We run small-parts assembly cells and repair them ourselves.
We need a small pneumatic parallel gripper with two jaws that move together, to pick and insert metal parts.

1. Volume: 1,200 a year.
2. Parts weigh up to 0.3 kg and are held by friction alone, at a coefficient of 0.1. Each jaw grips with at least 58 N at 6 bar, and the hold is at least four times the part's weight.
3. If the air fails, a part already gripped stays held while the arm stands still.
4. Each jaw travels 2.5 mm, at 50 mm/s and up to 4 cycles a second. Filtered air comes at 5 to 8 bar, and the jaws open fully at any of these.
5. Parts return to the same centre within 0.08 mm either way. The fingers have no free play up, down or sideways.
6. Our tips reach 30 mm beyond the finger plates. At 8 bar one tip may have to bear alone. Each plate also bears 70 N at rest, down or sideways.
7. Size, open and with air fittings: 75 x 60 x 50 mm. Mass, complete: 225 g.
8. Mounting: four M4 threads on 30 x 30 mm, also usable with M3 screws from the jaw side, and two 3 mm dowels 30 mm apart. Air enters by 4 mm tube at one side, or by two M3 ports in the mounting face, 8 mm apart lengthwise and 13 mm across.
9. Each finger plate takes two rows of three M3 screws, 7 mm apart, rows 26 mm apart.
10. It takes 3 mm slot-type proximity switches.
11. Cells are dry and clean, at 15 to 35 °C.
12. Our fitters change seals with hand tools, without resetting the jaws' guide.
13. The maker is a precision machine shop. It will buy no moulds or casting tools, and one fitter assembles each gripper at a bench.

# The design

**What the grip has to do**

A 0.3 kg part weighs 2.9 N. Two fingers at a friction of 0.1 need 15 N each to hold it once, and 59 N to hold it four times. The 58 N rating and the factor of four therefore ask for nearly the same force.

The hard case is the long tip at 8 bar. A piston then gives 77 N after its seals, and a closing spring may add 34 N, so a jaw can push with 111 N. If one tip bears alone, it gets both pistons' force, 222 N. The driver pins, the teeth and the jaws' guide are checked for that case.

**Two pistons in one bore**

With 15% lost to the seals, a 12 mm piston gives 113 mm² x 0.6 MPa x 0.85 = 58 N. A 10 mm piston gives only 40 N.

Two bores side by side would be the obvious layout. They need 2 x 12 mm and three walls of 1.5 mm, which is 28.5 mm, but only 26 mm lies between the M4 threads. A single upright piston with wedges would fit, but all the grip would pass through sliding faces, and their wear would shift the centre.

I put both pistons in one lengthwise bore. Air between them opens the jaws, and air behind them closes them. Each has a seal at both ends. Between the seals, a 3 mm pin reaches through a window in the bore wall to the jaw below, so the window never sees pressure.

The pin is hardened 100Cr6. From the rail's hole to the middle of its contact is 7.6 mm, so 222 N bends it at 222 x 7.6 / 2.62 mm³ = about 640 MPa, which hardened steel bears.

**Racks that keep the centre**

Each piston's nose is a rack, one above and one below a bronze pinion of module 0.4 with 16 teeth. The even tooth count lets both pistons be the same piece, turned over.

In normal gripping the teeth only keep time. With one tip bearing, they pass 111 N, and bending at a tooth is about 111 / (7 x 0.4 x 0.3) = 130 MPa. Hard-drawn phosphor bronze yields above 300 MPa, and must be ordered as such. The shaft takes both racks' push, 222 N.

Play at two pins and two meshes is 0.03 mm each, which moves the centre by 0.03 mm either way. The pinion's bore adds 0.0075 mm. At the widest fits I count about 0.06 mm.

**A guide for a 57 mm lever**

The tip lies 57 mm below the bore's axis, so one jaw's own 111 N makes a couple of 6.3 N m on its guide.

- A plain slide with 0.02 mm of play over 26 mm moves the tip by 0.033 mm, and the brief allows no play.
- Caged 3 mm balls can be preloaded, but a ball on a flat flank reaches 4,000 MPa at 56 N. The end balls would see about 91 N on a flank.
- Crossed 3 mm rollers touch along 1.6 mm of flank and bear 1,040 N at the same pressure. Leaning left and right by turns, they also take load up, down and sideways.

I take the rollers, six in each of four bought cages. I estimate 320 N on the worst roller at 8 bar, and 640 N when one tip bears alone.

The raceways are hardened, ground 100Cr6. Each jaw has one rail with both vees, and the two jaws share a long rail on each side. The rail's M2 screws see up to 222 N x 40 mm / 18 mm = 490 N; they must be of class 8.8 or better, with a proof load of 1,200 N.

**A shim that keeps the preload**

Set screws behind a rail would have to be adjusted again after every seal change. Instead, the far cheek of the housing hinges on a neck 2 mm thick, and five M2.5 tie screws of class 12.9 draw it onto a steel shim. The shim is ground once to that gripper's gauged slit, so retightening to 0.9 N m restores the setting.

The cheek moves 0.045 mm at the rollers, 11.4 mm from the neck. That bends the neck at 70,000 x (0.045 / 11.4) x 1 / 1.6 = about 170 MPa, below the yield of 6061-T6, 240 MPa. The screws clamp with about 5 x 1,800 N. Bending the neck and squeezing the rollers takes about 1,900 N.

**Springs against the lowest supply**

Each piston has a closing spring of 4.9 N/mm, giving 22 N closed and 34 N open. Closed is the weak end for holding: 2 x 0.1 x 22 = 4.4 N, or 1.5 times the part's weight. Open is the hard end for the air: at 5 bar a piston has 56 N, less 34 N of spring and about 11 N of seal friction, so 11 N is left. A stronger spring would use that up.

**Air and switches**

The opening port leads straight into the middle chamber. The closing port meets a lengthwise gallery with a feed hole to each end. Five pressed balls shut the drillings. The mounting-face ports lead to the same chambers and are plugged when unused. Bought push-in elbows take the 4 mm tubes.

Both sides have a slot 3.1 mm wide for switches, and each piston carries two magnets. There is no cable in the gripper.

**Making 1,200 a year**

Housing and end caps are 6061-T6 extrusions, sawn and machined. The section brings the switch slots and jaw channel with it, and the cheek is cut free last, so that it stays stiff for the other cuts. Jaws are milled from 7075-T6. Pistons are turned from stainless 303, and the bore plugs from acetal, which saves a mould. Rails are milled soft, hardened and ground. Rollers, magnets, seals, screws and elbows are bought.

**Assembly and seal changes**

Balls, long rails, stop pin, shim and slack tie screws go in first. The pinion is held in the open bore while its shaft is pressed through. The pistons enter from both ends at one pace; a tooth out, their skirts differ by 1.3 mm. Jaws go in from below, and the cages slide in beside them. The tie screws are then tightened, and springs, plugs and caps close the ends.

For new seals, a fitter removes caps, plugs and springs, slackens the tie screws and draws the cages. The jaw lifts out with its pin and frees the piston.

**Against the brief**

1. Volume: met; no moulds or casting tools are needed.
2. Grip: met. Air and spring give about 80 N a jaw at 6 bar, 5.4 times the part's weight.
3. Air failure: met for a part already gripped, at 1.5 times. If the springs must close the jaws alone, seal friction leaves about 11 N, which will not lift 0.3 kg.
4. Travel: met, 2.5 mm. Opening at 5 bar has 11 N in hand, less 1 to 3 N of rolling drag; this, speed and cycle rate are to be tested.
5. Centring: met on play, about 0.06 mm. Free play is to be tested at 35 °C: the housing outgrows the steel by 19.5 mm x 11.7e-6 x 15 = 0.003 mm, and the rollers' whole squeeze is 0.006 mm. The shim is as sensitive, so it must be ground with care.
6. Long tips: not shown yet. The rollers bear it, 640 N against 1,040 N, but at 8 bar on long tips, whether one bears or both, they also push the far cheek out with roughly 1,050 N in all, at twice the tie screws' lever. With the neck and the preload, that is 2 x 1,050 + 1,900 = 4,000 N against the 9,000 N that the five screws clamp with. Three screws at 0.6 N m would clamp with only 3,600 N, and the cheek would lift off its shim. One tip bearing alone pushes 12.6 mm from the middle screw, between the screws at 7 and 21 mm. The one at 7 mm is the most loaded and holds 2,100 x 8.4 / 14 + 1,900 / 5 = 1,640 N of its 1,800 N, which is too close: clamping by torque scatters by about a quarter, and at 1,350 N the cheek would lift there. A higher torque or M3 tie screws must be worked out before release, the shim ground for that torque, and the guide and cheek tested with one long tip bearing alone. The 70 N load is far smaller: at the plate's outer end it makes 70 N x 19.7 mm = 1.4 N m, against 6.3 N m from the grip. Regular one-sided gripping would wear the pinion; a wear test must show how fast, and the pinion be renewed before the centre drifts past 0.08 mm. A hardened one would wear the softer racks instead.
7. Size: met, 67 x 54 x 42.4 mm. The short elbow's mouth stands 1.9 mm above the mounting face, 5 mm out from the side, and must be turned if the machine's plate is wider. Mass: missed, at an estimated 237 g. The two finger plates were the first place to save: 8 mm thick they would be about 40 g, and at 5 mm they save 40 x 3/8 = 15 g. The model is still 12 g over; will the buyer accept that?
8. Mounting and air: met, with M4 threads on 30 x 30 mm, 3 mm dowel holes 30 mm apart, and M3 face ports 8 mm apart lengthwise and 13 mm across. M3 screws from the jaw side go in before the finger plates, which cover them.
9. Finger screws: met, two rows of three M3 threads at 7 mm, rows 26 mm apart.
10. Switches: the plain slots take a 3 mm switch from the side; how firmly it holds there, and the magnets' field, are to be tested. M3 screws from the jaw side have their heads in the same slots and leave about 24 mm between them.
11. Surroundings: met for dry, clean cells only, as there are no wipers. From 15 to 35 °C the guide's preload governs, and waits for the test in point 5.
12. Seal change: met with hand tools, a torque wrench among them. The shim should bring the guide back unadjusted; whether it again rolls with 1 to 3 N is to be tested. The two jaw rails are ground as a pair and must be replaced as one.
13. Maker: met; the shaft needs a bench press.

design.py (build123d, millimetres) builds the pieces and their assembly, and ends with product, the parts list, where each made piece names the folder of its shop programs. Its other words: bodies: what moves as one, the first standing still; joins: how the copies of a body hold; joints: a tree, each at 0 in the pose drawn; stops: copies that meet at the end of a range; couples: gears, screws, belts and cables; springs: their two ends; order: each copy with the way it comes from, and how far; show: about six seconds of the product at work; stands: false if it is held, hung or bolted down; mounted: what a wall, door or bench holds; planet: wheels on a carrier; carries: the load of its use; yearly: how many are made in a year; spec: the ratings, loads, sizes and flows of such a product; drives: what moves each axis; tools: tool points with their payload; tolerances: datums, sizes and fits that matter, by piece. Part 1 of 2:

FILE: design.py
"""Precision pneumatic parallel gripper: 12 mm bore, 2 x 2.5 mm stroke, closed by springs.

Two opposed pistons in one bore each drive a jaw by a pin. Racks on their noses and a pinion keep
the jaws centred. The jaws run on crossed rollers between V-rails. Five tie screws draw the far
cheek of the housing onto a ground shim, whose thickness sets the rollers' preload.
"""
from dataclasses import dataclass
from math import acos, cos, degrees, pi, radians, sin, sqrt, tan

from build123d import *


PITCH = {2: 0.4, 2.5: 0.45, 3: 0.5, 4: 0.7}  # ISO metric coarse
DRILL_POINT = 140
ON_BASE = (Align.CENTER, Align.CENTER, Align.MIN)
HANGING = (Align.CENTER, Align.CENTER, Align.MAX)
LEAD_IN = 0.3
EDGE_BREAK = 0.2
SEAL_RAMP = 30  # degrees, at every edge that a seal passes


@dataclass(frozen=True)
class Drilling:
    """A drilled hole, tapped or reamed to fit_depth, with a chamfered mouth. Depths count from the face."""
    d: float
    depth: float
    tap: float = 0
    fine_pitch: float = 0
    ream: float = 0
    fit_depth: float = 0
    mouth: float = 0
    counterbore: float = 0
    counterbore_depth: float = 0

    @property
    def point(self):
        return self.d / 2 / tan(radians(DRILL_POINT / 2))


# Ratings
STROKE = 2.5  # each jaw
BORE = 12
GRIP_6_BAR, GRIP_8_BAR = 58, 77  # N a jaw: 113 mm2, less 15% for the seals; the springs come on top

# Finger plates and jaws; a jaw's origin is the lower edge of its inner end
JAW_L, JAW_W, JAW_H = 31, 12.5, 12
JAW_PROUD = 3.5
JAW_CHAMFER = 0.3
GROOVE_Z, GROOVE_H, GROOVE_DEPTH = 8, 5.8, 2.5  # the roller cages go in and out through these
WEB_W = JAW_W - 2 * GROOVE_DEPTH
DECK_L, DECK_Z = 26, GROOVE_Z - GROOVE_H / 2  # the seat of the jaw's rail
PLATE_GAP, PLATE_W, PLATE_T = 7.5, 38, 5
PLATE_L = JAW_L - PLATE_GAP / 2
PLATE_X = JAW_L - PLATE_L / 2
TIP_PITCH_X, TIP_PITCH_Y = 7, 26  # two rows of three threads for finger tips
END_THREAD_Z, END_DOWEL_Y, END_DOWEL_Z = 7.2, 4.2, 2.1
FINGER_SCREW_X, FINGER_DOWEL_X = (8, 23), (16, 28.5)
FINGER_SCREW_L, FINGER_DOWEL_D, FINGER_DOWEL_L = 6, 2.5, 8
RAIL_SCREW_X, RAIL_SCREW_L = (4.5, 19.4), 8
PIN_D, DRIVER_X, DRIVER_L, DRIVER_Z = 3, 12, 18.5, 0.4
DRIVE_GROOVE_W, TONGUE_L = 2.4, 3.5  # the pin's flat tongue drives along x only, and leaves the piston free across
PIN_SCREW_L, PIN_SCREW_Z = 4, 2.2  # locks the driver pin in the jaw
PRESS, PUSH, CLOSE, SLIP = 0.02, 0.01, 0.015, 0.03
TONGUE_T = DRIVE_GROOVE_W - SLIP

# Housing; its origin is the middle of the bore
LENGTH, WIDTH, HEIGHT = 51, 38, 32
TOP = 13.5
BOTTOM = TOP - HEIGHT
AXIS_Z = PLATE_T + JAW_PROUD - BOTTOM
CORNER_R, LIP_R = 0.5, 0.25
LAND_W, RELIEF_DEPTH, RELIEF_RAMP = 6.8, 0.3, 1
SEAM = 0.3  # chamfer against the caps
SLOT_TOP, SLOT_W = -2.2, 3.1  # for 3 mm slot-type proximity switches
SLOT_DEPTH = 5.5
MOUNT_PITCH, NOTCH_W = 30, 6.2
CHANNEL_W, CHANNEL_TOP = 16.5, -10.7
WINDOW_W, WINDOW_X = 3.4, DRIVER_X + STROKE / 2  # for the driver pins
UNDERCUT_D, UNDERCUT_L = 12.7, STROKE + WINDOW_W + 0.2  # a seal, 12.35 across, passes its window untouched
PLUG_SEAT_D, PLUG_SEAT_L = 13, 3.7  # and the feed way likewise
TIE_X, TIE_Z = (-21, -7, 0, 7, 21), -8.5
TIE_L = 30
PORT_X, PORT_Y, AIR_Z = 4, 6.5, 5
SEAT_D, SEAT_DEPTH, SEAT_CHAMFER = 8.2, 0.9, 0.4
GALLERY_Y, FEED_X = 10.5, 22.3  # closing air
OPENING_Z = 1  # the opening air passes 1.7 under the closing gallery
GREASE_X, GREASE_Z = 1.2, 4.6
GREASE_SCREW_L, GREASE_BALL_D = 4, 3  # the screw seats a ball on the grease hole
SHAFT_SUNK = 1
SEALING_BALL_D, SEALING_BALL_SUNK = 2.5, 1.5
LIGHTENING_AT, UPPER_LIGHTENING_Y, UPPER_LIGHTENING_Z = (-10, 0.4), 8, 9.4
CORNER_LIGHTENING_AT = [(-15.3, 3.9), (-15.5, 9.9), (15.5, 9.9), (-15, -14.7), (15, -14.7)]  # y, z

# End caps; the origin lies on the bore's axis in the seating face
CAP_EDGE, CAP_CROWN, CAP_CORNER_R = 2, 4.5, 1.3
CAP_TOP = TOP - RELIEF_DEPTH
CAP_SCREWS = [(0, 10.4), (-11.75, -5.8), (11.75, -5.8)]  # y, z
CAP_SCREW_SEAT = 2
CAP_SCREW_L = 5
SENSOR_AT = (-8.3, 8.2)  # y, z
CAP_WINDOW_W, CAP_WINDOW_TOP, CAP_WINDOW_R = 13.2, -9.6, 1

# Crossed-roller guide. A roller bears 1040 N at 4000 MPa; 8 bar on 30 mm finger tips puts 320 N on the worst.
ROLLER_D, ROLLER_L, ROLLER_EDGE, ROLLER_COUNT, ROLLER_PITCH = 3, 2.8, 0.15, 6, 3.5
RAIL_H, RAIL_T, RAIL_GAP = 5, 2.5, 1
ROLLER_Y, GUIDE_Z = (JAW_W + RAIL_GAP) / 2, BOTTOM - JAW_PROUD + DECK_Z + RAIL_H / 2
RAIL_BACK_Y = JAW_W / 2 + RAIL_GAP + RAIL_T
HOUSING_RAIL_L, HOUSING_RAIL_H = 50.4, RAIL_H + 0.01  # tight between the lips of its groove, like a parallel key
JAW_RAIL_X, JAW_RAIL_L = 1.3, 26  # the two of a gripper are ground end to end, to one width
FORK_W, FORK_L, FORK_R = WEB_W + CLOSE, 2.3, 1  # straddles the jaw's web, and so clocks the rail about the driver pin
PRELOAD = 0.001  # at each contact: 50 N a roller
VEE_DEPTH = (ROLLER_D / 2 - PRELOAD) * sqrt(2) - RAIL_GAP / 2  # 90 degrees, to its sharp apex
VEE_RELIEF_W, VEE_RELIEF_DEPTH, VEE_MOUTH = RAIL_GAP, 1.6, VEE_DEPTH + LEAD_IN
CAGE_L, CAGE_W, CAGE_T, CAGE_SPINE, CAGE_PLAY = 22, 5.5, 0.8, 2.5, 0.05
CAGE_X = 12.6
STOP_PIN_D, STOP_PIN_L = 2, 22  # places both housing rails, and stops the cages; the caps stop their other ends
STOP_SCREW_L, STOP_HEAD_H = 4, 2.1  # seats on its head and leaves the pin end play, so that the far cheek is free to close

# Preload. The far cheek hinges on a neck between a slit and a saw cut, which spares the bore.
# Unscrewed, it stands TAKE_UP further out at the rollers. The shim is ground to the gauged slit, so that
# with the tie screws at 0.9 N m a jaw has no play and rolls with 1 to 3 N.
TAKE_UP, SLIT_OPENS = 0.045, 0.03
SHIM_L, SHIM_H, SHIM_T, SHIM_HOLE_D = 50, 5.2, 1, 2.8
NECK_T, NECK_L = 2, 1.6

# Rack and pinion
MODULE, TEETH, SHIFT, PRESSURE_ANGLE, BACKLASH = 0.4, 16, 0.3, 20, 0.03
PITCH_R = MODULE * TEETH / 2
RACK_LINE = PITCH_R + SHIFT * MODULE
PINION_TIP_R, PINION_ROOT_R = RACK_LINE + MODULE, RACK_LINE - 1.25 * MODULE
PINION_W, PINION_BORE, HUB_D, HUB_L = 7.5, 3, 4.8, 10.8
RACK_W, RACK_L, RACK_GAPS = 7, 8.6, 6
RACK_PITCH = pi * MODULE

# Pinion shaft, along its own z from the head. It is through the pinion before either of its seats grips.
SHAFT_HEAD_SEAT, SHAFT_TAIL_SEAT, SHAFT_GRIP = 3.2, 2.5, 4
SHAFT_PRESS = 0.03  # its seats also seal the middle chamber, and stay tight when warm and at their widest
SHAFT_STEPS = [(SHAFT_HEAD_SEAT + SHAFT_PRESS, 11.8), (PINION_BORE - CLOSE, 23.6), (SHAFT_TAIL_SEAT + SHAFT_PRESS, 27.3)]  # diameter, end
SHAFT_L, SHAFT_TIP_D = 28.3, 1

# Pistons, along their own z from the inner face. Each is guided by its rack's back, in the hard-anodised
# bore short of the seals' tracks, and by its skirt, in the acetal bore plug. The lands touch nothing.
PISTON_X, PISTON_D, PISTON_L = 4.5, BORE - 0.2, 15
RACK_BACK_D = BORE - SLIP
SKIRT_BORE, SKIRT_L = 9.5, 5.3
SKIRT_D = SKIRT_BORE - 0.05
SEAL_BORE, SEAL_CORD = 9, 1.5  # greased NBR, 70 Shore A: about 11 N of friction a piston
SEAL_ROOT_D, SEAL_GROOVE_W = 9.4, 2  # 4% stretch, 13% squeeze
SEAL_Z = (1.8, PISTON_L - 1.8)
RACK_MIDDLE = -PISTON_X - RACK_PITCH
DRIVE_GROOVE_D, DRIVE_GROOVE_Z = 5.6, DRIVER_X - PISTON_X
RUN_OUT_W, NOSE_POCKET_D, NOSE_POCKET_DEPTH = 1.5, 5.5, 2.8
# A magnet in each flank, both poled the same way along the bore: 5 mT along the switch slots
MAGNET_W, MAGNET_T, MAGNET_L, MAGNET_Y, MAGNET_Z = 5, 3, 4, 2.2, 6.8
MAGNET_SEAT_W, MAGNET_SEAT_L, MAGNET_SEAT_R = MAGNET_W + 0.1, 5.6, 1.05
POCKET_D, POCKET_FLOOR = 7.4, 11
VENT_D, VENT_Z = 2, PISTON_L + 1.1  # lets the air into the spring's pocket

# Bore plugs, along their own z from the inner face. The spring keeps each against its cap.
PLUG_X, PLUG_D, PLUG_FLOOR_T = 22.7, PLUG_SEAT_D - SLIP, 1
PLUG_POCKET = PISTON_X + PISTON_L + SKIRT_L + STROKE - PLUG_X  # its floor is the open stop
PLUG_L = PLUG_POCKET + PLUG_FLOOR_T
PLUG_RING_BORE, PLUG_RING_CORD, PLUG_GROOVE_W, PLUG_RING_Z = 11.5, 1, 1.4, 1.6
CAP_RECESS_D, CAP_RECESS_DEPTH = PLUG_SEAT_D + 0.1, PLUG_X + PLUG_L - LENGTH / 2

# Closing springs: 4.9 N/mm, 22 N closed and 34 N open
SPRING_WIRE, SPRING_D, SPRING_COILS, SPRING_FREE = 0.9, 7, 6, 16.3
SPRING_X = PISTON_X + POCKET_FLOOR
SPRING_FITTED = PLUG_X + PLUG_POCKET - SPRING_X

# Port plugs, M3; the origin lies under the head
PORT_HEAD_D, PORT_HEAD_H, PORT_SLOT_W, PORT_SLOT_DEPTH = 5.4, 1.7, 1, 0.8
PORT_THREAD, PORT_SHANK_L, PORT_RELIEF_D, PORT_RELIEF_L = 3, 4.5, 2.3, 1.3
PORT_RING_D, PORT_RING_T = 5.2, 0.5
PORT_SLOT_ANGLES = (-32, -72)

# Push-in elbows for 4 mm tube; the origin lies on the port's face, z points out of it
TUBE_D, ELBOW_WAY, ELBOW_THREAD_L = 4, 1.6, 3
SLEEVE_D, SLEEVE_L, SPIGOT_D, SPIGOT_L, BARB, BARB_L = 5, 3, 3, 1.6, 0.35, 0.7
LONG_STUD_L, LONG_AF, LONG_KNEE, LONG_TILT = 9.3, 7, 12, 10
LONG_LEG = [(3.5, 0), (3.5, 2.5), (2.9, 6.6), (3.5, 6.8), (3.6, 9.5), (3.5, 12), (3.1, 13.2)]  # radius, length
LONG_RING_D, LONG_RING_GAP, LONG_RING_T = 6, 1.5, 1.3
LONG_COLLAR_D, LONG_COLLAR_L, LONG_NUB_AT = 6, 0.8, 8
SHORT_STUD_L, SHORT_AF = 4, 5.5
SHORT_KNEE = 9.3
SHORT_LEG = [(3.3, 0), (3.3, 4.8), (4.3, 5.6), (4.3, 12.4)]
SHORT_RING_D, SHORT_RING_GAP, SHORT_RING_T = 8, 0.5, 1.5

# Holes
MOUNT_THREAD = Drilling(3.3, TOP - SLOT_TOP + 0.5, tap=4, fit_depth=8, mouth=4.6)  # M4, and clear for M3 from below
MOUNT_DOWEL = Drilling(2.85, 6, ream=3, fit_depth=5, mouth=3.5)  # 3 H8 for ISO 2338 dowels
FACE_PORT = Drilling(2.5, 9, tap=3, fit_depth=7.8, counterbore=6, counterbore_depth=3)  # M3 air port
SIDE_PORT = Drilling(2.5, 6, tap=3, fit_depth=4.5, mouth=3.3)  # M3 air port
OPENING_WAY = Drilling(2.3, 14.5)
CLOSING_WAY = Drilling(2.3, WIDTH / 2 - PORT_Y)
BALL_SEAT = dict(ream=SEALING_BALL_D - 0.04, fit_depth=2, mouth=2.9)  # the ball stops on the step
CROSS_DRILLING = Drilling(2.3, 17, **BALL_SEAT)
GALLERY = Drilling(2.3, LENGTH / 2 + 0.2, **BALL_SEAT)
FEED_MOUTH = Drilling(2.3, 6, **BALL_SEAT)
FEED_WAY = Drilling(1.5, 17.3)
SHAFT_ENTRY = Drilling(3.3, (WIDTH - BORE) / 2 - SHAFT_GRIP, mouth=3.6)
SHAFT_SEAT = Drilling(3, WIDTH / 2 - 4, ream=SHAFT_HEAD_SEAT, fit_depth=WIDTH / 2 - 5)
TAIL_SEAT = Drilling(2.35, SHAFT_SUNK + SHAFT_L, ream=SHAFT_TAIL_SEAT, fit_depth=SHAFT_SUNK + SHAFT_STEPS[-1][1])
KNOCK_OUT = Drilling(2, 9, mouth=2.3)  # for a punch behind the shaft
GREASE_THREAD = Drilling(3.3, 6.7, tap=4, fit_depth=5.4, mouth=4.2)
GREASE_WAY = Drilling(1.5, 17)
TIE_THREAD = Drilling(2.05, 9, tap=2.5, fit_depth=10, mouth=3.1)
TIE_CLEARANCE = Drilling(2.7, WIDTH - 8, mouth=5.2, counterbore=4.8, counterbore_depth=5)
CAP_THREAD = Drilling(1.6, 4.5, tap=2, fit_depth=3.7, mouth=2.3)
STOP_THREAD = Drilling(2.05, WIDTH / 2 - RAIL_BACK_Y + 1, tap=2.5, fit_depth=7, mouth=5.6, counterbore=5.3, counterbore_depth=STOP_HEAD_H)
SENSOR_SEAT = Drilling(7, 19, tap=8, fine_pitch=1, fit_depth=9, mouth=8.2)  # M8 x 1, for an optional threaded Hall probe
LIGHTENING = Drilling(5, 18, mouth=5.3)
UPPER_LIGHTENING = Drilling(5.5, 15.5, mouth=5.8)
CORNER_LIGHTENING = Drilling(5, 5.6, mouth=5.2)
CAP_SCREW_HOLE = Drilling(2.3, CAP_CROWN + 0.3, counterbore=4.3, counterbore_depth=CAP_CROWN - CAP_SCREW_SEAT)
SENSOR_OPENING = Drilling(8.2, CAP_CROWN + 0.3, counterbore=8.6, counterbore_depth=2.1)
END_THREAD = Drilling(2.5, JAW_L - DECK_L + 2, tap=3, fit_depth=JAW_L - DECK_L + 1.1, mouth=3.2)
END_DOWEL = Drilling(1.9, 4.6, ream=2, fit_depth=4, mouth=2.2)
FINGER_THREAD = Drilling(2.5, DECK_Z + 2, tap=3, fit_depth=DECK_Z + 1.1, mouth=3.4)
FINGER_DOWEL_SEAT = Drilling(2.35, 3.8, ream=FINGER_DOWEL_D - PRESS, fit_depth=3.2, mouth=3.1)
DRIVER_SEAT = Drilling(2.85, DECK_Z + 1.3, ream=PIN_D, fit_depth=DECK_Z + 0.7, mouth=3.6)
RAIL_THREAD = Drilling(1.6, DECK_Z + 1.6, tap=2, fit_depth=DECK_Z + 0.9, mouth=2.3)
RAIL_PIN_HOLE = Drilling(PIN_D, RAIL_H + 0.5, mouth=3.6)
RAIL_SCREW_HOLE = Drilling(2.3, RAIL_H + 0.5, counterbore=4.1, counterbore_depth=1.5)
RAIL_STOP_HOLE = Drilling(2.2, RAIL_T + 0.5)
PIN_THREAD = Drilling(2.05, JAW_W / 2 + 0.4, tap=2.5, fit_depth=JAW_W / 2 - 0.4, mouth=2.8)
TIP_THREAD = Drilling(2.5, PLATE_T + 2, tap=3, fit_depth=PLATE_T + 1.1, mouth=3.4)
PLATE_SCREW_HOLE = Drilling(3.4, PLATE_T + 0.5, mouth=6.6, counterbore=6, counterbore_depth=3.3)
PLATE_DOWEL_HOLE = Drilling(2.35, PLATE_T + 1.3, ream=FINGER_DOWEL_D + SLIP, fit_depth=PLATE_T + 0.7, mouth=3.1)

# Hole tables: for each face, by its outward normal, the holes and where they enter
SIDES = (1, -1)
MOUNT_POINTS = [(i * MOUNT_PITCH / 2, j * MOUNT_PITCH / 2) for i in SIDES for j in SIDES]
FACE_PORTS = [(-PORT_X, -PORT_Y), (PORT_X, PORT_Y)]
OPENING_PORT, CLOSING_PORT = (-PORT_X, WIDTH / 2, OPENING_Z), (PORT_X, WIDTH / 2, AIR_Z)
HOUSING_HOLES = {
    (0, 0, 1): [
        (MOUNT_THREAD, [(x, y, TOP) for x, y in MOUNT_POINTS]),
        (MOUNT_DOWEL, [(0, s * MOUNT_PITCH / 2, TOP) for s in SIDES]),
        (FACE_PORT, [(x, y, TOP) for x, y in FACE_PORTS])],
    (0, 1, 0): [
        (SIDE_PORT, [OPENING_PORT, CLOSING_PORT]),
        (OPENING_WAY, [OPENING_PORT]),
        (CLOSING_WAY, [CLOSING_PORT]),
        (KNOCK_OUT, [(0, WIDTH / 2, 0)]),
        (FEED_MOUTH, [(s * FEED_X, WIDTH / 2, AIR_Z) for s in SIDES]),
        (FEED_WAY, [(s * FEED_X, WIDTH / 2, AIR_Z) for s in SIDES]),
        (STOP_THREAD, [(0, WIDTH / 2, GUIDE_Z)]),
        (TIE_CLEARANCE, [(x, WIDTH / 2, TIE_Z) for x in TIE_X])],
    (0, -1, 0): [
        (CROSS_DRILLING, [(-PORT_X, -WIDTH / 2, AIR_Z)]),
        (GREASE_THREAD, [(GREASE_X, -WIDTH / 2, GREASE_Z)]),
        (GREASE_WAY, [(GREASE_X, -WIDTH / 2, GREASE_Z)]),
        (SHAFT_ENTRY, [(0, -WIDTH / 2, 0)]),
        (SHAFT_SEAT, [(0, -WIDTH / 2, 0)]),
        (TAIL_SEAT, [(0, -WIDTH / 2, 0)]),
        (TIE_THREAD, [(x, -WIDTH / 2, TIE_Z) for x in TIE_X])],
    **{(end, 0, 0): [
        (CAP_THREAD, [(end * LENGTH / 2, y, z) for y, z in CAP_SCREWS]),
        (GALLERY, [(end * LENGTH / 2, GALLERY_Y, AIR_Z)]),
        (LIGHTENING, [(end * LENGTH / 2, *LIGHTENING_AT)]),
        (CORNER_LIGHTENING, [(end * LENGTH / 2, y, z) for y, z in CORNER_LIGHTENING_AT]),
        (UPPER_LIGHTENING, [(end * LENGTH / 2, s * UPPER_LIGHTENING_Y, UPPER_LIGHTENING_Z) for s in free_sides]),
        *sensor] for end, free_sides, sensor in ((1, [1], [(SENSOR_SEAT, [(LENGTH / 2, *SENSOR_AT)])]), (-1, SIDES, []))}}
CAP_HOLES = {
    (1, 0, 0): [
        (CAP_SCREW_HOLE, [(CAP_CROWN, y, z) for y, z in CAP_SCREWS]),
        (SENSOR_OPENING, [(CAP_CROWN, *SENSOR_AT)])]}
JAW_HOLES = {
    (0, 0, -1): [
        (FINGER_THREAD, [(x, 0, 0) for x in FINGER_SCREW_X]),
        (FINGER_DOWEL_SEAT, [(x, 0, 0) for x in FINGER_DOWEL_X])],
    (0, 0, 1): [
        (RAIL_THREAD, [(x, 0, DECK_Z) for x in RAIL_SCREW_X]),
        (DRIVER_SEAT, [(DRIVER_X, 0, DECK_Z)])],
    (0, 1, 0): [
        (PIN_THREAD, [(DRIVER_X, JAW_W / 2, PIN_SCREW_Z)])],
    (1, 0, 0): [
        (END_THREAD, [(JAW_L, 0, END_THREAD_Z)]),
        (END_DOWEL, [(JAW_L, s * END_DOWEL_Y, END_DOWEL_Z) for s in SIDES])]}
JAW_RAIL_HOLES = {
    (0, 0, 1): [
        (RAIL_SCREW_HOLE, [(x, 0, RAIL_H) for x in RAIL_SCREW_X]),
        (RAIL_PIN_HOLE, [(DRIVER_X, 0, RAIL_H)])]}
HOUSING_RAIL_HOLES = {(0, 0, 1): [(RAIL_STOP_HOLE, [(0, 0, RAIL_T)])]}
PLATE_HOLES = {
    (0, 0, -1): [
        (PLATE_SCREW_HOLE, [(x - PLATE_X, 0, 0) for x in FINGER_SCREW_X]),
        (PLATE_DOWEL_HOLE, [(x - PLATE_X, 0, 0) for x in FINGER_DOWEL_X])],
    (0, 0, 1): [
        (TIP_THREAD, [(k * TIP_PITCH_X, s * TIP_PITCH_Y / 2, PLATE_T) for s in SIDES for k in (-1, 0, 1)])]}


def half_section(points):
    """A sketch of (radius, z) corners, to be revolved about z."""
    with BuildSketch(Plane.XZ) as section:
        Polygon(*points, align=None)
    return section.sketch


def countersink(mouth, d):
    """Chamfers a hole of diameter d at the current locations, at 45 degrees."""
    Cone(d / 2 - 0.1, mouth / 2, (mouth - d) / 2 + 0.1, align=HANGING, mode=Mode.SUBTRACT)


def drill(table):
    """Cuts the holes of a table into the part being built."""
    for normal, rows in table.items():
        for hole, points in rows:
            with Locations(*[Plane(Vector(p) - Vector(normal) * hole.depth, z_dir=normal) for p in points]):
                Cone(0, hole.d / 2, hole.point, align=HANGING, mode=Mode.SUBTRACT)
            with Locations(*[Plane(p, z_dir=normal) for p in points]):
                steps = [(hole.d, hole.depth), (hole.tap or hole.ream, hole.fit_depth), (hole.counterbore, hole.counterbore_depth)]
                for d, depth in steps:
                    if d:
                        Cylinder(d / 2, depth, align=HANGING, mode=Mode.SUBTRACT)
                if hole.mouth:
                    countersink(hole.mouth, max(d for d, _ in steps))


def ramp(d):
    """The length of a seal's ramp from the bore out to diameter d."""
    return (d - BORE) / 2 / tan(radians(SEAL_RAMP))


def housing_outline():
    """The outside of the extruded section (y, z), with the relief between the mounting lands."""
    land = WIDTH / 2 - LAND_W
    with BuildSketch() as outline:
        with Locations((0, TOP - HEIGHT / 2)):
            RectangleRounded(WIDTH, HEIGHT, CORNER_R)
        Polygon((-land, TOP), (RELIEF_RAMP - land, TOP - RELIEF_DEPTH), (land - RELIEF_RAMP, TOP - RELIEF_DEPTH), (land, TOP),
                align=None, mode=Mode.SUBTRACT)
    return outline.sketch


def housing_section(stock=0):
    """The extruded section (y, z); stock is left in the rail grooves for milling."""
    with BuildSketch() as section:
        add(housing_outline())
        with Locations(*[(s * (WIDTH - SLOT_DEPTH) / 2, SLOT_TOP - SLOT_W / 2) for s in SIDES]):
            Rectangle(SLOT_DEPTH, SLOT_W, mode=Mode.SUBTRACT)
        fillet([v for v in section.vertices() if abs(v.X) > (WIDTH - SLOT_DEPTH) / 2 and TIE_Z < v.Y < 0], LIP_R)
        # Jaw channel and rail grooves
        with Locations((0, BOTTOM)):
            RectangleRounded(CHANNEL_W, 2 * (CHANNEL_TOP - BOTTOM), CORNER_R, mode=Mode.SUBTRACT)
        fillet([v for v in section.vertices().group_by(Axis.Y)[0] if abs(v.X) < RAIL_BACK_Y], CORNER_R)
        with Locations((0, GUIDE_Z)):
            Rectangle(2 * (RAIL_BACK_Y - stock), RAIL_H - 2 * stock, mode=Mode.SUBTRACT)
    return section.sketch


def bore_section():
    """Half the cylinder, from the middle out: bore, undercut at the window, bore, plug seat and lead-in."""
    inner, outer, end = WINDOW_X - UNDERCUT_L / 2, WINDOW_X + UNDERCUT_L / 2, LENGTH / 2
    seat, mouth = end - PLUG_SEAT_L, end - ramp(BORE + 2 * LEAD_IN)
    return half_section([
        (0, 0), (BORE / 2, 0), (BORE / 2, inner - ramp(UNDERCUT_D)), (UNDERCUT_D / 2, inner), (UNDERCUT_D / 2, outer),
        (BORE / 2, outer + ramp(UNDERCUT_D)), (BORE / 2, seat - ramp(PLUG_SEAT_D)), (PLUG_SEAT_D / 2, seat),
        (PLUG_SEAT_D / 2, mouth), (PLUG_SEAT_D / 2 + LEAD_IN, end), (0, end)])


def make_housing():
    with BuildPart() as housing:
        extrude(Plane.YZ * housing_outline(), LENGTH / 2, both=True)
        chamfer(housing.edges().group_by(Axis.X)[0] + housing.edges().group_by(Axis.X)[-1], SEAM)
        extrude(Plane.YZ * housing_section(), LENGTH / 2, both=True, mode=Mode.INTERSECT)
        for s in SIDES:
            revolve(Rot(0, s * 90, 0) * Rot(0, 0, 90) * bore_section(), Axis.X, mode=Mode.SUBTRACT)
        # The shim's slit, and the saw cut that leaves the far cheek its neck
        with Locations((0, CHANNEL_W / 2, SLOT_TOP)):
            Box(LENGTH, SHIM_T, SLOT_TOP - GUIDE_Z, align=(Align.CENTER, Align.MAX, Align.MAX), mode=Mode.SUBTRACT)
        with Locations((0, CHANNEL_W / 2 + NECK_T, SLOT_TOP)):
            Box(LENGTH, WIDTH / 2, NECK_L, align=(Align.CENTER, Align.MIN, Align.MAX), mode=Mode.SUBTRACT)
        # Notches for the heads of M3 screws that mount it from the jaw side
        with BuildSketch(Plane.XY.offset(BOTTOM)):
            with Locations(*[(x, y * WIDTH / MOUNT_PITCH) for x, y in MOUNT_POINTS]):
                SlotCenterToCenter(WIDTH - MOUNT_PITCH, NOTCH_W, rotation=90)
        extrude(amount=SLOT_TOP - BOTTOM, mode=Mode.SUBTRACT)
        # Windows for the driver pins
        with BuildSketch():
            with Locations(*[(s * WINDOW_X, 0) for s in SIDES]):
                SlotCenterToCenter(STROKE, WINDOW_W)
        extrude(amount=CHANNEL_TOP, mode=Mode.SUBTRACT)
        # Seats for an adapter plate's sealing rings
        with Locations(*[(x, y, TOP - RELIEF_DEPTH) for x, y in FACE_PORTS]):
            Cylinder(SEAT_D / 2, SEAT_DEPTH, align=HANGING, mode=Mode.SUBTRACT)
        with Locations(*[(x, y, TOP) for x, y in FACE_PORTS]):
            countersink(SEAT_D + 2 * (SEAT_CHAMFER + RELIEF_DEPTH), SEAT_D)
        drill(HOUSING_HOLES)
    return housing.part


def cap_section():
    """The extruded section (x, y) of an end cap."""
    with BuildSketch() as section:
        with BuildLine():
            Polyline((CAP_EDGE, WIDTH / 2), (0, WIDTH / 2), (0, -WIDTH / 2), (CAP_EDGE, -WIDTH / 2))
            ThreePointArc((CAP_EDGE, -WIDTH / 2), (CAP_CROWN, 0), (CAP_EDGE, WIDTH / 2))
        make_face()
        fillet(section.vertices().group_by(Axis.X)[-1], CAP_CORNER_R)
    return section.sketch


def make_end_cap():
    with BuildPart() as cap:
        extrude(Plane.XY.offset(BOTTOM) * cap_section(), CAP_TOP - BOTTOM, dir=(0, 0, 1))
        chamfer([e for e in cap.edges().filter_by(GeomType.CIRCLE) if e.length > WIDTH / 2], EDGE_BREAK)
        # Window for the jaw; its edges stop the roller cages
        with BuildSketch(Plane.YZ):
            with Locations((0, BOTTOM)):
                RectangleRounded(CAP_WINDOW_W, 2 * (CAP_WINDOW_TOP - BOTTOM), CAP_WINDOW_R)
        extrude(amount=CAP_CROWN, mode=Mode.SUBTRACT)
        # Recess that pilots on the bore plug and holds it in
        with BuildSketch(Plane.YZ):
            Circle(CAP_RECESS_D / 2)
        extrude(amount=CAP_RECESS_DEPTH, mode=Mode.SUBTRACT)
        with Locations(Plane((0, 0, 0), z_dir=(-1, 0, 0))):
            countersink(CAP_RECESS_D + 2 * LEAD_IN, CAP_RECESS_D)
        drill(CAP_HOLES)
    return cap.part


def make_jaw():
    with BuildPart() as jaw:
        Box(JAW_L, JAW_W, JAW_H, align=(Align.MIN, Align.CENTER, Align.MIN))
        chamfer(jaw.edges().filter_by(Axis.Z), JAW_CHAMFER)
        chamfer(jaw.edges().group_by(Axis.Z)[0] + jaw.edges().group_by(Axis.Z)[-1], EDGE_BREAK)
        # Deck for the rail, and grooves in the flanks of the end
        with Locations((0, 0, DECK_Z)):
            Box(DECK_L, JAW_W, JAW_H, align=(Align.MIN, Align.CENTER, Align.MIN), mode=Mode.SUBTRACT)
        with BuildSketch(Plane.YZ):
            with Locations(*[(s * JAW_W / 2, GROOVE_Z) for s in SIDES]):
                Rectangle(2 * GROOVE_DEPTH, GROOVE_H)
        extrude(amount=JAW_L, mode=Mode.SUBTRACT)
        drill(JAW_HOLES)
    return jaw.part


def make_finger_plate():
    with BuildPart() as plate:
        Box(PLATE_L, PLATE_W, PLATE_T, align=ON_BASE)
        chamfer(plate.edges().filter_by(Axis.Z), JAW_CHAMFER)
        chamfer(plate.edges().group_by(Axis.Z)[0] + plate.edges().group_by(Axis.Z)[-1], EDGE_BREAK)
        drill(PLATE_HOLES)
        with Locations(*[(x - PLATE_X, 0, PLATE_T) for x in FINGER_DOWEL_X]):
            countersink(PLATE_DOWEL_HOLE.mouth, PLATE_DOWEL_HOLE.ream)
    return plate.part


def cut_vee(face, length, mouths):
    """Cuts a raceway along x into a face of the part being built, with a lead-in at each of mouths (0: +x, 180: -x)."""
    with BuildSketch(Plane.YZ, mode=Mode.PRIVATE) as vee:
        Polygon((-VEE_DEPTH, 0), (0, -VEE_DEPTH), (VEE_DEPTH, 0), align=None)
        # The apex gives way to a flat-bottomed run-out for the wheel
        Rectangle(VEE_RELIEF_W, VEE_RELIEF_DEPTH, align=(Align.CENTER, Align.MAX))
        Rectangle(RAIL_H, VEE_RELIEF_DEPTH, align=(Align.CENTER, Align.MAX), mode=Mode.INTERSECT)
    extrude(face * vee.sketch, length / 2, both=True, mode=Mode.SUBTRACT)
    with Locations(face), Locations(*[Rot(0, 0, turn) * Pos(length / 2, 0, 0) for turn in mouths]):
        Cone(0, VEE_MOUTH, VEE_MOUTH, align=HANGING, mode=Mode.SUBTRACT)


def make_housing_rail():
    """Along x, with its back on z = 0."""
    with BuildPart() as rail:
        Box(HOUSING_RAIL_L, HOUSING_RAIL_H, RAIL_T, align=ON_BASE)
        chamfer(rail.edges().filter_by(Axis.X).group_by(Axis.Z)[0], LEAD_IN)
        cut_vee(Plane.XY.offset(RAIL_T), HOUSING_RAIL_L, (0, 180))
        drill(HOUSING_RAIL_HOLES)
    return rail.part


def make_jaw_rail():
    """Both raceways of a jaw in one piece; x counts from the jaw's inner end, z from its deck."""
    with BuildPart() as rail:
        with BuildSketch():
            with Locations((JAW_RAIL_X, 0)):
                Rectangle(JAW_RAIL_L, JAW_W, align=(Align.MIN, Align.CENTER))
            with Locations((JAW_RAIL_X + JAW_RAIL_L, 0)):
                RectangleRounded(2 * FORK_L, FORK_W, FORK_R, mode=Mode.SUBTRACT)
        extrude(amount=RAIL_H)
        chamfer(rail.edges().filter_by(Axis.Z).group_by(Axis.X)[-1].sort_by(Axis.Y)[1:3], EDGE_BREAK)
        for s in SIDES:
            cut_vee(Plane((JAW_RAIL_X + JAW_RAIL_L / 2, s * JAW_W / 2, RAIL_H / 2), x_dir=(1, 0, 0), z_dir=(0, s, 0)), JAW_RAIL_L, (0,))
        drill(JAW_RAIL_HOLES)
    return rail.part


def make_preload_shim():
    with BuildPart() as shim:
        with BuildSketch():
            RectangleRounded(SHIM_L, SHIM_H, CORNER_R)
            with Locations(*[(x, 0) for x in TIE_X]):
                Circle(SHIM_HOLE_D / 2, mode=Mode.SUBTRACT)
        extrude(amount=SHIM_T)
    return shim.part


def make_driver_pin():
    with BuildPart() as pin:
        Cylinder((PIN_D - PUSH) / 2, DRIVER_L, align=ON_BASE)
        chamfer(pin.edges().filter_by(GeomType.CIRCLE), LEAD_IN)
        # Tongue, with a lead-in on each flat
        flat = TONGUE_T / 2
        with BuildSketch(Plane.XZ):
            Polygon((flat, DRIVER_L - TONGUE_L), (PIN_D, DRIVER_L - TONGUE_L), (PIN_D, DRIVER_L), (flat - LEAD_IN, DRIVER_L),
                    (flat, DRIVER_L - LEAD_IN), align=None)
            mirror(about=Plane.YZ)
        extrude(amount=PIN_D, both=True, mode=Mode.SUBTRACT)
    return pin.part


def shaft_outline():
    """The pinion shaft's (radius, z) corners from head to tip; each step leads in by a cone."""
    (head, head_end), (journal, journal_end), (tail, tail_end) = [(d / 2, z) for d, z in SHAFT_STEPS]
    return [(head - EDGE_BREAK, 0), (head, EDGE_BREAK), (head, head_end - LEAD_IN), (journal, head_end),
            (journal, journal_end - LEAD_IN), (tail, journal_end), (tail, tail_end), (SHAFT_TIP_D / 2, SHAFT_L)]


def make_pinion_shaft():
    with BuildPart() as shaft:
        revolve(half_section([(0, 0), *shaft_outline(), (0, SHAFT_L)]), Axis.Z)
    return shaft.part


def ring_groove(root_d, width, z):
    """The half section of a turned groove whose middle lies at z."""
    return half_section([(root_d / 2, z - width / 2), (BORE, z - width / 2), (BORE, z + width / 2), (root_d / 2, z + width / 2)])


def make_piston():
    flank = tan(radians(PRESSURE_ANGLE))
    tip, root = RACK_LINE - MODULE, RACK_LINE + 1.25 * MODULE
    wide, narrow = RACK_PITCH / 4 + MODULE * flank, RACK_PITCH / 4 - 1.25 * MODULE * flank
    back, land, skirt, end = RACK_BACK_D / 2, PISTON_D / 2, SKIRT_D / 2, PISTON_L + SKIRT_L
    with BuildPart() as piston:
        # Rack's back, run-out, lands and skirt
        revolve(half_section([
            (0, -RACK_L), (back - LEAD_IN, -RACK_L), (back, LEAD_IN - RACK_L), (back, -RUN_OUT_W - LEAD_IN), (land, -RUN_OUT_W),
            (land - LEAD_IN, -RUN_OUT_W), (land - LEAD_IN, 0), (land, LEAD_IN), (land, PISTON_L - LEAD_IN), (land - LEAD_IN, PISTON_L),
            (skirt, PISTON_L), (skirt, end - EDGE_BREAK), (skirt - EDGE_BREAK, end), (0, end)]), Axis.Z)
        for z in SEAL_Z:
            revolve(ring_groove(SEAL_ROOT_D, SEAL_GROOVE_W, z), Axis.Z, mode=Mode.SUBTRACT)
        revolve(ring_groove(DRIVE_GROOVE_D, DRIVE_GROOVE_W, DRIVE_GROOVE_Z), Axis.Z, mode=Mode.SUBTRACT)
        # Spring pocket and its vents
        with Locations((0, 0, end)):
            Cylinder(POCKET_D / 2, end - POCKET_FLOOR, align=HANGING, mode=Mode.SUBTRACT)
            countersink(POCKET_D + 2 * EDGE_BREAK, POCKET_D)
        with Locations((0, 0, VENT_Z)):
            Cylinder(VENT_D / 2, BORE, rotation=(90, 0, 0), mode=Mode.SUBTRACT)
        # The nose is cut down to a rack, whose round back rides on the bore
        with BuildSketch():
            Circle(BORE / 2)
            with Locations((tip, 0)):
                Rectangle(BORE, RACK_W, align=(Align.MIN, Align.CENTER), mode=Mode.SUBTRACT)
        extrude(amount=-RACK_L, mode=Mode.SUBTRACT)
        Cylinder(NOSE_POCKET_D / 2, NOSE_POCKET_DEPTH, align=ON_BASE, mode=Mode.SUBTRACT)
        with BuildSketch(Plane.XZ):
            with Locations((0, RACK_MIDDLE)), GridLocations(0, RACK_PITCH, 1, RACK_GAPS):
                Polygon((tip, -wide), (root, -narrow), (root, narrow), (tip, wide), align=None)
        extrude(amount=RACK_W, both=True, mode=Mode.SUBTRACT)
        # Magnet seats, facing the switch slots
        for s in SIDES:
            with BuildSketch(Plane((0, s * MAGNET_Y, MAGNET_Z), x_dir=(1, 0, 0), z_dir=(0, s, 0))):
                RectangleRounded(MAGNET_SEAT_W, MAGNET_SEAT_L, MAGNET_SEAT_R)
            extrude(amount=land, mode=Mode.SUBTRACT)
    return piston.part


def tooth_half_angle(r):
    """Half the angle that an involute tooth of the pinion takes up at radius r."""
    alpha = radians(PRESSURE_ANGLE)
    here = acos(min(PITCH_R * cos(alpha) / r, 1))
    thickness = MODULE * (pi / 2 + 2 * SHIFT * tan(alpha)) - BACKLASH
    return thickness / (2 * PITCH_R) + tan(alpha) - alpha - (tan(here) - here)


def polar(r, angle):
    return r * cos(angle), r * sin(angle)


def make_pinion():
    base_r, step = PITCH_R * cos(radians(PRESSURE_ANGLE)), 2 * pi / TEETH
    radii = [base_r + (PINION_TIP_R - base_r) * k / 5 for k in range(6)]
    with BuildPart() as pinion:
        with BuildSketch():
            with BuildLine():
                for at in (k * step for k in range(TEETH)):
                    rise, fall = ([polar(r, at + s * tooth_half_angle(r)) for r in (PINION_ROOT_R, *radii)] for s in (-1, 1))
                    for side in (rise, fall):
                        Line(*side[:2])
                        Spline(*side[1:])
                    ThreePointArc(rise[-1], polar(PINION_TIP_R, at), fall[-1])
                    ThreePointArc(fall[0], polar(PINION_ROOT_R, at + step / 2), polar(PINION_ROOT_R, at + step - tooth_half_angle(base_r)))
            make_face()
        extrude(amount=PINION_W / 2, both=True)
        # The hubs keep it centred between the walls of the bore
        Cylinder(HUB_D / 2, HUB_L)
        Hole(PINION_BORE / 2)
        with Locations(*[Plane((0, 0, s * HUB_L / 2), z_dir=(0, 0, s)) for s in SIDES]):
            countersink(PINION_BORE + 2 * LEAD_IN, PINION_BORE)
    return pinion.part


def make_bore_plug():
    with BuildPart() as plug:
        Cylinder(PLUG_D / 2, PLUG_L, align=ON_BASE)
        Cylinder(SKIRT_BORE / 2, PLUG_POCKET, align=ON_BASE, mode=Mode.SUBTRACT)
        chamfer(plug.edges().group_by(Axis.Z)[0] + plug.edges().group_by(Axis.Z)[-1], LEAD_IN)
        revolve(ring_groove(PLUG_RING_BORE, PLUG_GROOVE_W, PLUG_RING_Z), Axis.Z, mode=Mode.SUBTRACT)
    return plug.part


def make_port_plug():
    r, neck, head = PORT_THREAD / 2, PORT_RELIEF_D / 2, PORT_HEAD_D / 2
    with BuildPart() as plug:
        revolve(half_section([
            (0, -PORT_SHANK_L), (neck, -PORT_SHANK_L), (r, r - neck - PORT_SHANK_L), (r, -PORT_RELIEF_L), (neck, -PORT_RELIEF_L),
            (neck, 0), (head, 0), (head, PORT_HEAD_H - LEAD_IN), (head - LEAD_IN, PORT_HEAD_H), (0, PORT_HEAD_H)]), Axis.Z)
        with Locations((0, 0, PORT_HEAD_H)):
            Box(2 * PORT_HEAD_D, PORT_SLOT_W, PORT_SLOT_DEPTH, align=HANGING, mode=Mode.SUBTRACT)
    return plug.part


def tube(outer, inner, length):
    with BuildPart() as ring:
        Cylinder(outer / 2, length, align=ON_BASE)
        Hole(inner / 2)
    return ring.part


def make_closing_spring():
    return tube(SPRING_D, SPRING_D - 2 * SPRING_WIRE, SPRING_FITTED)


# Bought parts

def make_socket_screw(d, length, head_d, key):
    """ISO 4762."""
    with BuildPart() as screw:
        Cylinder(head_d / 2, d, align=ON_BASE)
        Cylinder(d / 2, length, align=HANGING)
        chamfer(screw.edges().group_by(Axis.Z)[0] + screw.edges().group_by(Axis.Z)[-1], d / 10)
        with BuildSketch(Plane.XY.offset(d)):
            RegularPolygon(key / 2, 6, major_radius=False)
        extrude(amount=-0.55 * d, mode=Mode.SUBTRACT)
    return screw.part


def make_pan_screw(d, length, head_d, head_h):
    """ISO 7045, cross recess."""
    with BuildPart() as screw:
        Cylinder(head_d / 2, head_h, align=ON_BASE)
        fillet(screw.edges().sort_by(Axis.Z)[-1], 0.9)
        Cylinder(d / 2, length, align=HANGING)
        chamfer(screw.edges().sort_by(Axis.Z)[0], 0.6 * PITCH[d])
        with BuildSketch(Plane.XZ, Plane.YZ):
            Polygon((-1.1, head_h), (-0.3, 0.5), (0.3, 0.5), (1.1, head_h), align=None)
        extrude(amount=0.25, both=True, mode=Mode.SUBTRACT)
    return screw.part


def make_set_screw(d, length, key):
    """ISO 4026."""
    with BuildPart() as screw:
        Cylinder(d / 2, length, align=HANGING)
        chamfer(screw.edges().filter_by(GeomType.CIRCLE), PITCH[d] / 2)
        with BuildSketch():
            RegularPolygon(key / 2, 6, major_radius=False)
        extrude(amount=-1.5, mode=Mode.SUBTRACT)
    return screw.part


def make_pin(d, length, end):
    """A dowel or a roller, chamfered by end."""
    with BuildPart() as pin:
        Cylinder(d / 2, length, align=ON_BASE)
        chamfer(pin.edges().filter_by(GeomType.CIRCLE), end)
    return pin.part


def roller_places():
    """The middles of a cage's rollers, which lean left and right by turns."""
    return [at * Rot(45 * (-1) ** k, 0, 0) for k, at in enumerate(GridLocations(ROLLER_PITCH, 0, ROLLER_COUNT, 1).local_locations)]


def make_roller_cage():
    """A moulded strip whose pockets reach round the rollers and keep them."""
    with BuildPart() as cage:
        Box(CAGE_L, CAGE_W, CAGE_T)
        Box(CAGE_L, CAGE_SPINE, CAGE_SPINE, rotation=(45, 0, 0))
        with Locations(*roller_places()):
            Cylinder(ROLLER_D / 2 + CAGE_PLAY, ROLLER_L + 2 * CAGE_PLAY, mode=Mode.SUBTRACT)
    return cage.part


def make_magnet():
    """A block, poled along z."""
    with BuildPart() as magnet:
        Box(MAGNET_W, MAGNET_T, MAGNET_L, align=(Align.CENTER, Align.MIN, Align.CENTER))
        chamfer(magnet.edges(), 0.15)
    return magnet.part


def make_ball(d):
    with BuildPart() as ball:
        Sphere(d / 2)
    return ball.part


def make_o_ring(bore, cord):
    with BuildPart() as ring:
        Torus((bore + cord) / 2, cord / 2)
    return ring.part


def barbed_spigot(d, root, tip):
    """The half section of a spigot that snaps into the elbow's body."""
    catch = tip - BARB_L if tip > root else tip + BARB_L
    return half_section([(0, root), (d / 2, root), (d / 2, catch), (d / 2 + BARB, catch), (d / 2, tip), (0, tip)])


def make_elbow_stud(length, across_flats):
    """The M3 nipple of a push-in elbow, whose hexagon bears on a sealing washer."""
    with BuildPart() as stud:
        Cylinder(PORT_THREAD / 2, ELBOW_THREAD_L, align=HANGING)
        chamfer(stud.edges().sort_by(Axis.Z)[0], LEAD_IN)
        Cylinder(PORT_THREAD / 2, PORT_RING_T, align=ON_BASE)
        with BuildSketch(Plane.XY.offset(PORT_RING_T)) as hexagon:
            RegularPolygon(across_flats / 2, 6, major_radius=False)
            fillet(hexagon.vertices(), 0.8)
        extrude(amount=length - PORT_RING_T)
        revolve(barbed_spigot(SPIGOT_D, length, length + SPIGOT_L), Axis.Z)
        Hole(ELBOW_WAY / 2)
    return stud.part


def make_elbow_body(start, knee, leg, nub_at=None):
    """The swivelling body of a push-in elbow; the tube enters along x."""
    r, end, tube_axis = leg[0][0], leg[-1][1], Axis((0, 0, knee), (1, 0, 0))
    with BuildPart() as body:
        with BuildSketch(Plane.XY.offset(knee)):
            Polygon((0, 0), (end, 0), *[(x, radius) for radius, x in reversed(leg)], align=None)
        revolve(axis=tube_axis)
        with BuildSketch(Plane.XZ) as dome:
            with Locations((0, start)):
                Rectangle(r + 0.15, knee - start + r + 0.15, align=(Align.MAX, Align.MIN))
            fillet(dome.vertices().group_by(Axis.Y)[-1].sort_by(Axis.X)[0], r)
        revolve(axis=Axis.Z)
        if nub_at:
            with Locations(Plane((nub_at, 0, knee), z_dir=(0, -1, 0.5))):
                with Locations((0, 0, 2.4)):
                    Cone(2, 0.6, 1.8, align=ON_BASE)
        revolve(barbed_spigot(SPIGOT_D, start, start + SPIGOT_L), Axis.Z, mode=Mode.SUBTRACT)
        split(bisect_by=Plane.XY.offset(start))
        with Locations((0, 0, knee + ELBOW_WAY)):
            Cylinder(ELBOW_WAY / 2 + 0.2, knee + ELBOW_WAY, align=HANGING, mode=Mode.SUBTRACT)
        with Locations(Plane((end, 0, knee), z_dir=(1, 0, 0))):
            Cylinder(ELBOW_WAY / 2, end, align=HANGING, mode=Mode.SUBTRACT)
            Cylinder(TUBE_D / 2, end - 2, align=HANGING, mode=Mode.SUBTRACT)
        revolve(Pos(end, 0, knee) * Rot(0, 90, 0) * barbed_spigot(SLEEVE_D, 0, -SLEEVE_L), tube_axis, mode=Mode.SUBTRACT)
    return body.part


def make_release_ring(d, gap, thickness):
    """The sleeve that frees the tube; z = 0 is the mouth of the elbow's body."""
    with BuildPart() as ring:
        with Locations((0, 0, gap)):
            Cylinder(d / 2, thickness, align=ON_BASE)
            fillet(ring.edges().filter_by(GeomType.CIRCLE), 0.4)
        revolve(barbed_spigot(SLEEVE_D, gap, -SLEEVE_L), Axis.Z)
        Hole(TUBE_D / 2)
    return ring.part


# Places. Side A opens toward +x; side B is side A turned half round.
CENTRE = Location((0, 0, AXIS_Z))
HALVES = [Rot(0, 0, 0), Rot(0, 0, 180)]
TO_X, TO_FAR, TO_NEAR = Rot(0, 90, 0), Rot(-90, 0, 0), Rot(90, 0, 0)  # where they turn a piece's z
ROLLER_Z = AXIS_Z + GUIDE_Z
DECKS = [half * Pos(0, 0, PLATE_T + DECK_Z) for half in HALVES]
PISTONS = [CENTRE * Rot(0, turn, 0) * Pos(PISTON_X, 0, 0) * TO_X for turn in (0, 180)]
PLUGS = [half * CENTRE * Pos(PLUG_X, 0, 0) * TO_X for half in HALVES]
CAPS = [half * CENTRE * Pos(LENGTH / 2, 0, 0) for half in HALVES]
CAGES = [half * Pos(CAGE_X, s * ROLLER_Y, ROLLER_Z) * Rot(s * 90, 0, 0) for half in HALVES for s in SIDES]
ROLLERS = [cage * place for cage in CAGES for place in roller_places()]
STOP_PIN = Pos(0, -RAIL_BACK_Y, ROLLER_Z) * TO_FAR
PORT_FLOORS = [CENTRE * Pos(x, y, TOP - FACE_PORT.counterbore_depth) for x, y in FACE_PORTS]
LONG_ELBOW = CENTRE * Pos(CLOSING_PORT) * TO_FAR * Rot(0, 0, LONG_TILT)

SHORT_ELBOW = CENTRE * Pos(OPENING_PORT) * TO_FAR * Rot(0, 0, -90)
LONG_MOUTH = LONG_ELBOW * Pos(LONG_LEG[-1][1], 0, LONG_KNEE) * TO_X
SHORT_MOUTH = SHORT_ELBOW * Pos(SHORT_LEG[-1][1], 0, SHORT_KNEE) * TO_X
GREASE_SEAT = GREASE_THREAD.depth + GREASE_THREAD.point - GREASE_WAY.point
GREASE_BALL = CENTRE * Pos(GREASE_X, GREASE_SEAT - sqrt(GREASE_BALL_D ** 2 - GREASE_WAY.d ** 2) / 2 - WIDTH / 2, GREASE_Z) * TO_NEAR
SEALING_BALLS = [(normal, Vector(p) - Vector(normal) * SEALING_BALL_SUNK) for normal, rows in HOUSING_HOLES.items()
                 for hole, points in rows if hole in (CROSS_DRILLING, GALLERY, FEED_MOUTH) for p in points]

if __name__ == "__main__":
    housing, end_cap, jaw, finger_plate = make_housing(), make_end_cap(), make_jaw(), make_finger_plate()
    housing_rail, jaw_rail, preload_shim = make_housing_rail(), make_jaw_rail(), make_preload_shim()
    roller_cage, guide_roller = make_roller_cage(), make_pin(ROLLER_D, ROLLER_L, ROLLER_EDGE)
    piston, pinion, closing_spring = make_piston(), make_pinion(), make_closing_spring()
    bore_plug, port_plug = make_bore_plug(), make_port_plug()
    sealing_ball, grease_ball = make_ball(SEALING_BALL_D), make_ball(GREASE_BALL_D)
    piston_seal, plug_seal = make_o_ring(SEAL_BORE, SEAL_CORD), make_o_ring(PLUG_RING_BORE, PLUG_RING_CORD)
    port_washer = tube(PORT_RING_D, PORT_THREAD + 0.1, PORT_RING_T)
    pinion_shaft, driver_pin, magnet = make_pinion_shaft(), make_driver_pin(), make_magnet()
    finger_dowel, stop_pin = make_pin(FINGER_DOWEL_D, FINGER_DOWEL_L, 0.25), make_pin(STOP_PIN_D, STOP_PIN_L, 0.2)
    tie_screw, finger_screw = make_socket_screw(2.5, TIE_L, 4.5, 2), make_socket_screw(3, FINGER_SCREW_L, 5.5, 2.5)
    cap_screw, stop_screw = make_pan_screw(2, CAP_SCREW_L, 4, 1.6), make_pan_screw(2.5, STOP_SCREW_L, 5, STOP_HEAD_H)
    rail_screw = make_socket_screw(2, RAIL_SCREW_L, 3.8, 1.5)
    grease_screw, pin_screw = make_set_screw(4, GREASE_SCREW_L, 2), make_set_screw(2.5, PIN_SCREW_L, 1.3)
    long_stud, short_stud = make_elbow_stud(LONG_STUD_L, LONG_AF), make_elbow_stud(SHORT_STUD_L, SHORT_AF)
    long_body = make_elbow_body(LONG_STUD_L, LONG_KNEE, LONG_LEG, LONG_NUB_AT)
    short_body = make_elbow_body(SHORT_STUD_L, SHORT_KNEE, SHORT_LEG)
    long_collar = tube(LONG_COLLAR_D, SLEEVE_D, LONG_COLLAR_L)
    long_ring = make_release_ring(LONG_RING_D, LONG_RING_GAP, LONG_RING_T)
    short_ring = make_release_ring(SHORT_RING_D, SHORT_RING_GAP, SHORT_RING_T)

    assembly = Compound(children=[
        CENTRE * housing,  # Housing-1
        *[place * end_cap for place in CAPS],  # End cap
        *[place * Pos(CAP_SCREW_SEAT, y, z) * TO_X * cap_screw for place in CAPS for y, z in CAP_SCREWS],  # Cap screw
        *[half * Pos(0, 0, PLATE_T) * jaw for half in HALVES],  # Jaw
        *[half * Pos(PLATE_X, 0, 0) * finger_plate for half in HALVES],  # Finger plate
        *[half * Pos(x, 0, PLATE_SCREW_HOLE.counterbore_depth) * Rot(180, 0, 0) * finger_screw for half in HALVES for x in FINGER_SCREW_X],  # Finger screw
        *[half * Pos(x, 0, PLATE_T + FINGER_DOWEL_SEAT.fit_depth - FINGER_DOWEL_L) * finger_dowel for half in HALVES for x in FINGER_DOWEL_X],  # Finger dowel
        *[half * Pos(0, RAIL_BACK_Y, ROLLER_Z) * TO_NEAR * housing_rail for half in HALVES],  # Housing rail
        *[place * jaw_rail for place in DECKS],  # Jaw rail
        *[place * Pos(x, 0, RAIL_H - RAIL_SCREW_HOLE.counterbore_depth) * rail_screw for place in DECKS for x in RAIL_SCREW_X],  # Rail screw
        *[place * roller_cage for place in CAGES],  # Roller cage
        *[place * Pos(0, 0, -ROLLER_L / 2) * guide_roller for place in ROLLERS],  # Guide roller
        STOP_PIN * stop_pin,  # Stop pin-1
        Pos(0, WIDTH / 2 - STOP_HEAD_H, ROLLER_Z) * TO_FAR * stop_screw,  # Stop screw-1
        CENTRE * Pos(0, CHANNEL_W / 2, TIE_Z) * TO_NEAR * preload_shim,  # Preload shim-1
        *[CENTRE * Pos(x, WIDTH / 2 - TIE_CLEARANCE.counterbore_depth, TIE_Z) * TO_FAR * tie_screw for x in TIE_X],  # Tie screw
        *[place * piston for place in PISTONS],  # Piston
        *[place * Pos(0, 0, z) * piston_seal for place in PISTONS for z in SEAL_Z],  # Piston seal
        *[place * half * Pos(0, MAGNET_Y, MAGNET_Z) * magnet for place in PISTONS for half in HALVES],  # Magnet
        *[half * Pos(DRIVER_X, 0, PLATE_T + DRIVER_Z) * driver_pin for half in HALVES],  # Driver pin
        *[half * Pos(DRIVER_X, PIN_D / 2 + PIN_SCREW_L, PLATE_T + PIN_SCREW_Z) * TO_FAR * pin_screw for half in HALVES],  # Pin screw
        CENTRE * TO_FAR * Rot(0, 0, 180 / TEETH) * pinion,  # Pinion-1
        CENTRE * Pos(0, SHAFT_SUNK - WIDTH / 2, 0) * TO_FAR * pinion_shaft,  # Pinion shaft-1
        *[half * CENTRE * Pos(SPRING_X, 0, 0) * TO_X * closing_spring for half in HALVES],  # Closing spring
        *[place * bore_plug for place in PLUGS],  # Bore plug
        *[place * Pos(0, 0, PLUG_RING_Z) * plug_seal for place in PLUGS],  # Plug seal
        *[CENTRE * Pos(at) * sealing_ball for _, at in SEALING_BALLS],  # Sealing ball
        *[place * port_washer for place in (*PORT_FLOORS, LONG_ELBOW, SHORT_ELBOW)],  # Port washer
        *[place * Pos(0, 0, PORT_RING_T) * Rot(0, 0, turn) * port_plug for place, turn in zip(PORT_FLOORS, PORT_SLOT_ANGLES)],  # Port plug
        GREASE_BALL * grease_ball,  # Grease ball-1
        GREASE_BALL * Pos(0, 0, GREASE_BALL_D / 2 + GREASE_SCREW_L) * grease_screw,  # Grease screw-1
        LONG_ELBOW * long_stud,  # Long elbow stud-1
        LONG_ELBOW * long_body,  # Long elbow body-1
        LONG_MOUTH * long_collar,  # Long elbow collar-1
        LONG_MOUTH * long_ring,  # Long elbow ring-1
        SHORT_ELBOW * short_stud,  # Short elbow stud-1
        SHORT_ELBOW * short_body,  # Short elbow body-1
        SHORT_MOUTH * short_ring,  # Short elbow ring-1
    ])


def copies(piece, each, group=1):
    """The names of the group-th set of so many copies."""
    return [f"{piece}-{each * (group - 1) + k + 1}" for k in range(each)]


def put(names, way, travel):
    return {"put": [names] if isinstance(names, str) else names, "from": list(way), "travel": travel}


JAWS = [(1, "jaw A", 1), (2, "jaw B", -1)]  # copy number, body and joint, the way it opens along x
ROWS = [(2 * n - 1 + k, name, way, way * s) for n, name, way in JAWS for k, s in enumerate(SIDES)]  # number, jaw, way, side
HINGED = {n: ROLLER_COUNT * (n - 1) + 4 for n, *_ in ROWS}
CAGE_NAME = f"crossed-roller cage for linear guides, {ROLLER_COUNT} retained rollers of {ROLLER_D} mm at {ROLLER_PITCH} pitch"
LONG_ELBOW_NAME = "push-in long elbow fitting M3 for 4 mm tube, 10 bar"
SHORT_ELBOW_NAME = "push-in elbow fitting M3 for 4 mm tube, 10 bar"
ELBOW_THREAD = [{"male": True, "d": PORT_THREAD, "pitch": PITCH[PORT_THREAD], "from": [0, 0, 0], "to": [0, 0, -ELBOW_THREAD_L]}]
HARDENED = {"material": "bearing steel 100Cr6", "finish": "steel"}
UP, DOWN, FAR, NEAR = (0, 0, 1), (0, 0, -1), (0, 1, 0), (0, -1, 0)

product = {
    "name": "Precision pneumatic parallel gripper, 12 mm bore, spring-closed",
    "yearly": 1200,
    "pieces": {
        "Housing": {"folder": "housing", "material": "aluminium 6061-T6", "finish": "anodised aluminium", "threads": [
            {"male": False, "d": PORT_THREAD, "pitch": PITCH[PORT_THREAD], "from": [x, y, TOP - FACE_PORT.counterbore_depth],
             "to": [x, y, TOP - FACE_PORT.fit_depth]} for x, y in FACE_PORTS]},
        "End cap": {"folder": "end_cap", "material": "aluminium 6061-T6", "finish": "anodised aluminium"},
        "Jaw": {"folder": "jaw", "material": "aluminium 7075-T6", "finish": "nickel"},
        "Finger plate": {"folder": "finger_plate", "material": "aluminium 6061-T6", "finish": "anodised aluminium"},
        "Housing rail": {"folder": "housing_rail", **HARDENED},
        "Jaw rail": {"folder": "jaw_rail", **HARDENED},
        "Driver pin": {"folder": "driver_pin", **HARDENED},
        "Pinion shaft": {"folder": "pinion_shaft", **HARDENED},
        "Preload shim": {"folder": "preload_shim", "material": "stainless steel 304", "finish": "stainless steel"},
        "Piston": {"folder": "piston", "material": "stainless steel 303", "finish": "stainless steel"},
        "Pinion": {"folder": "pinion", "material": "phosphor bronze", "finish": "bronze"},
        "Closing spring": {"folder": "closing_spring", "material": "spring steel", "finish": "steel"},
        "Bore plug": {"folder": "bore_plug", "material": "acetal (POM)", "finish": "white plastic"},
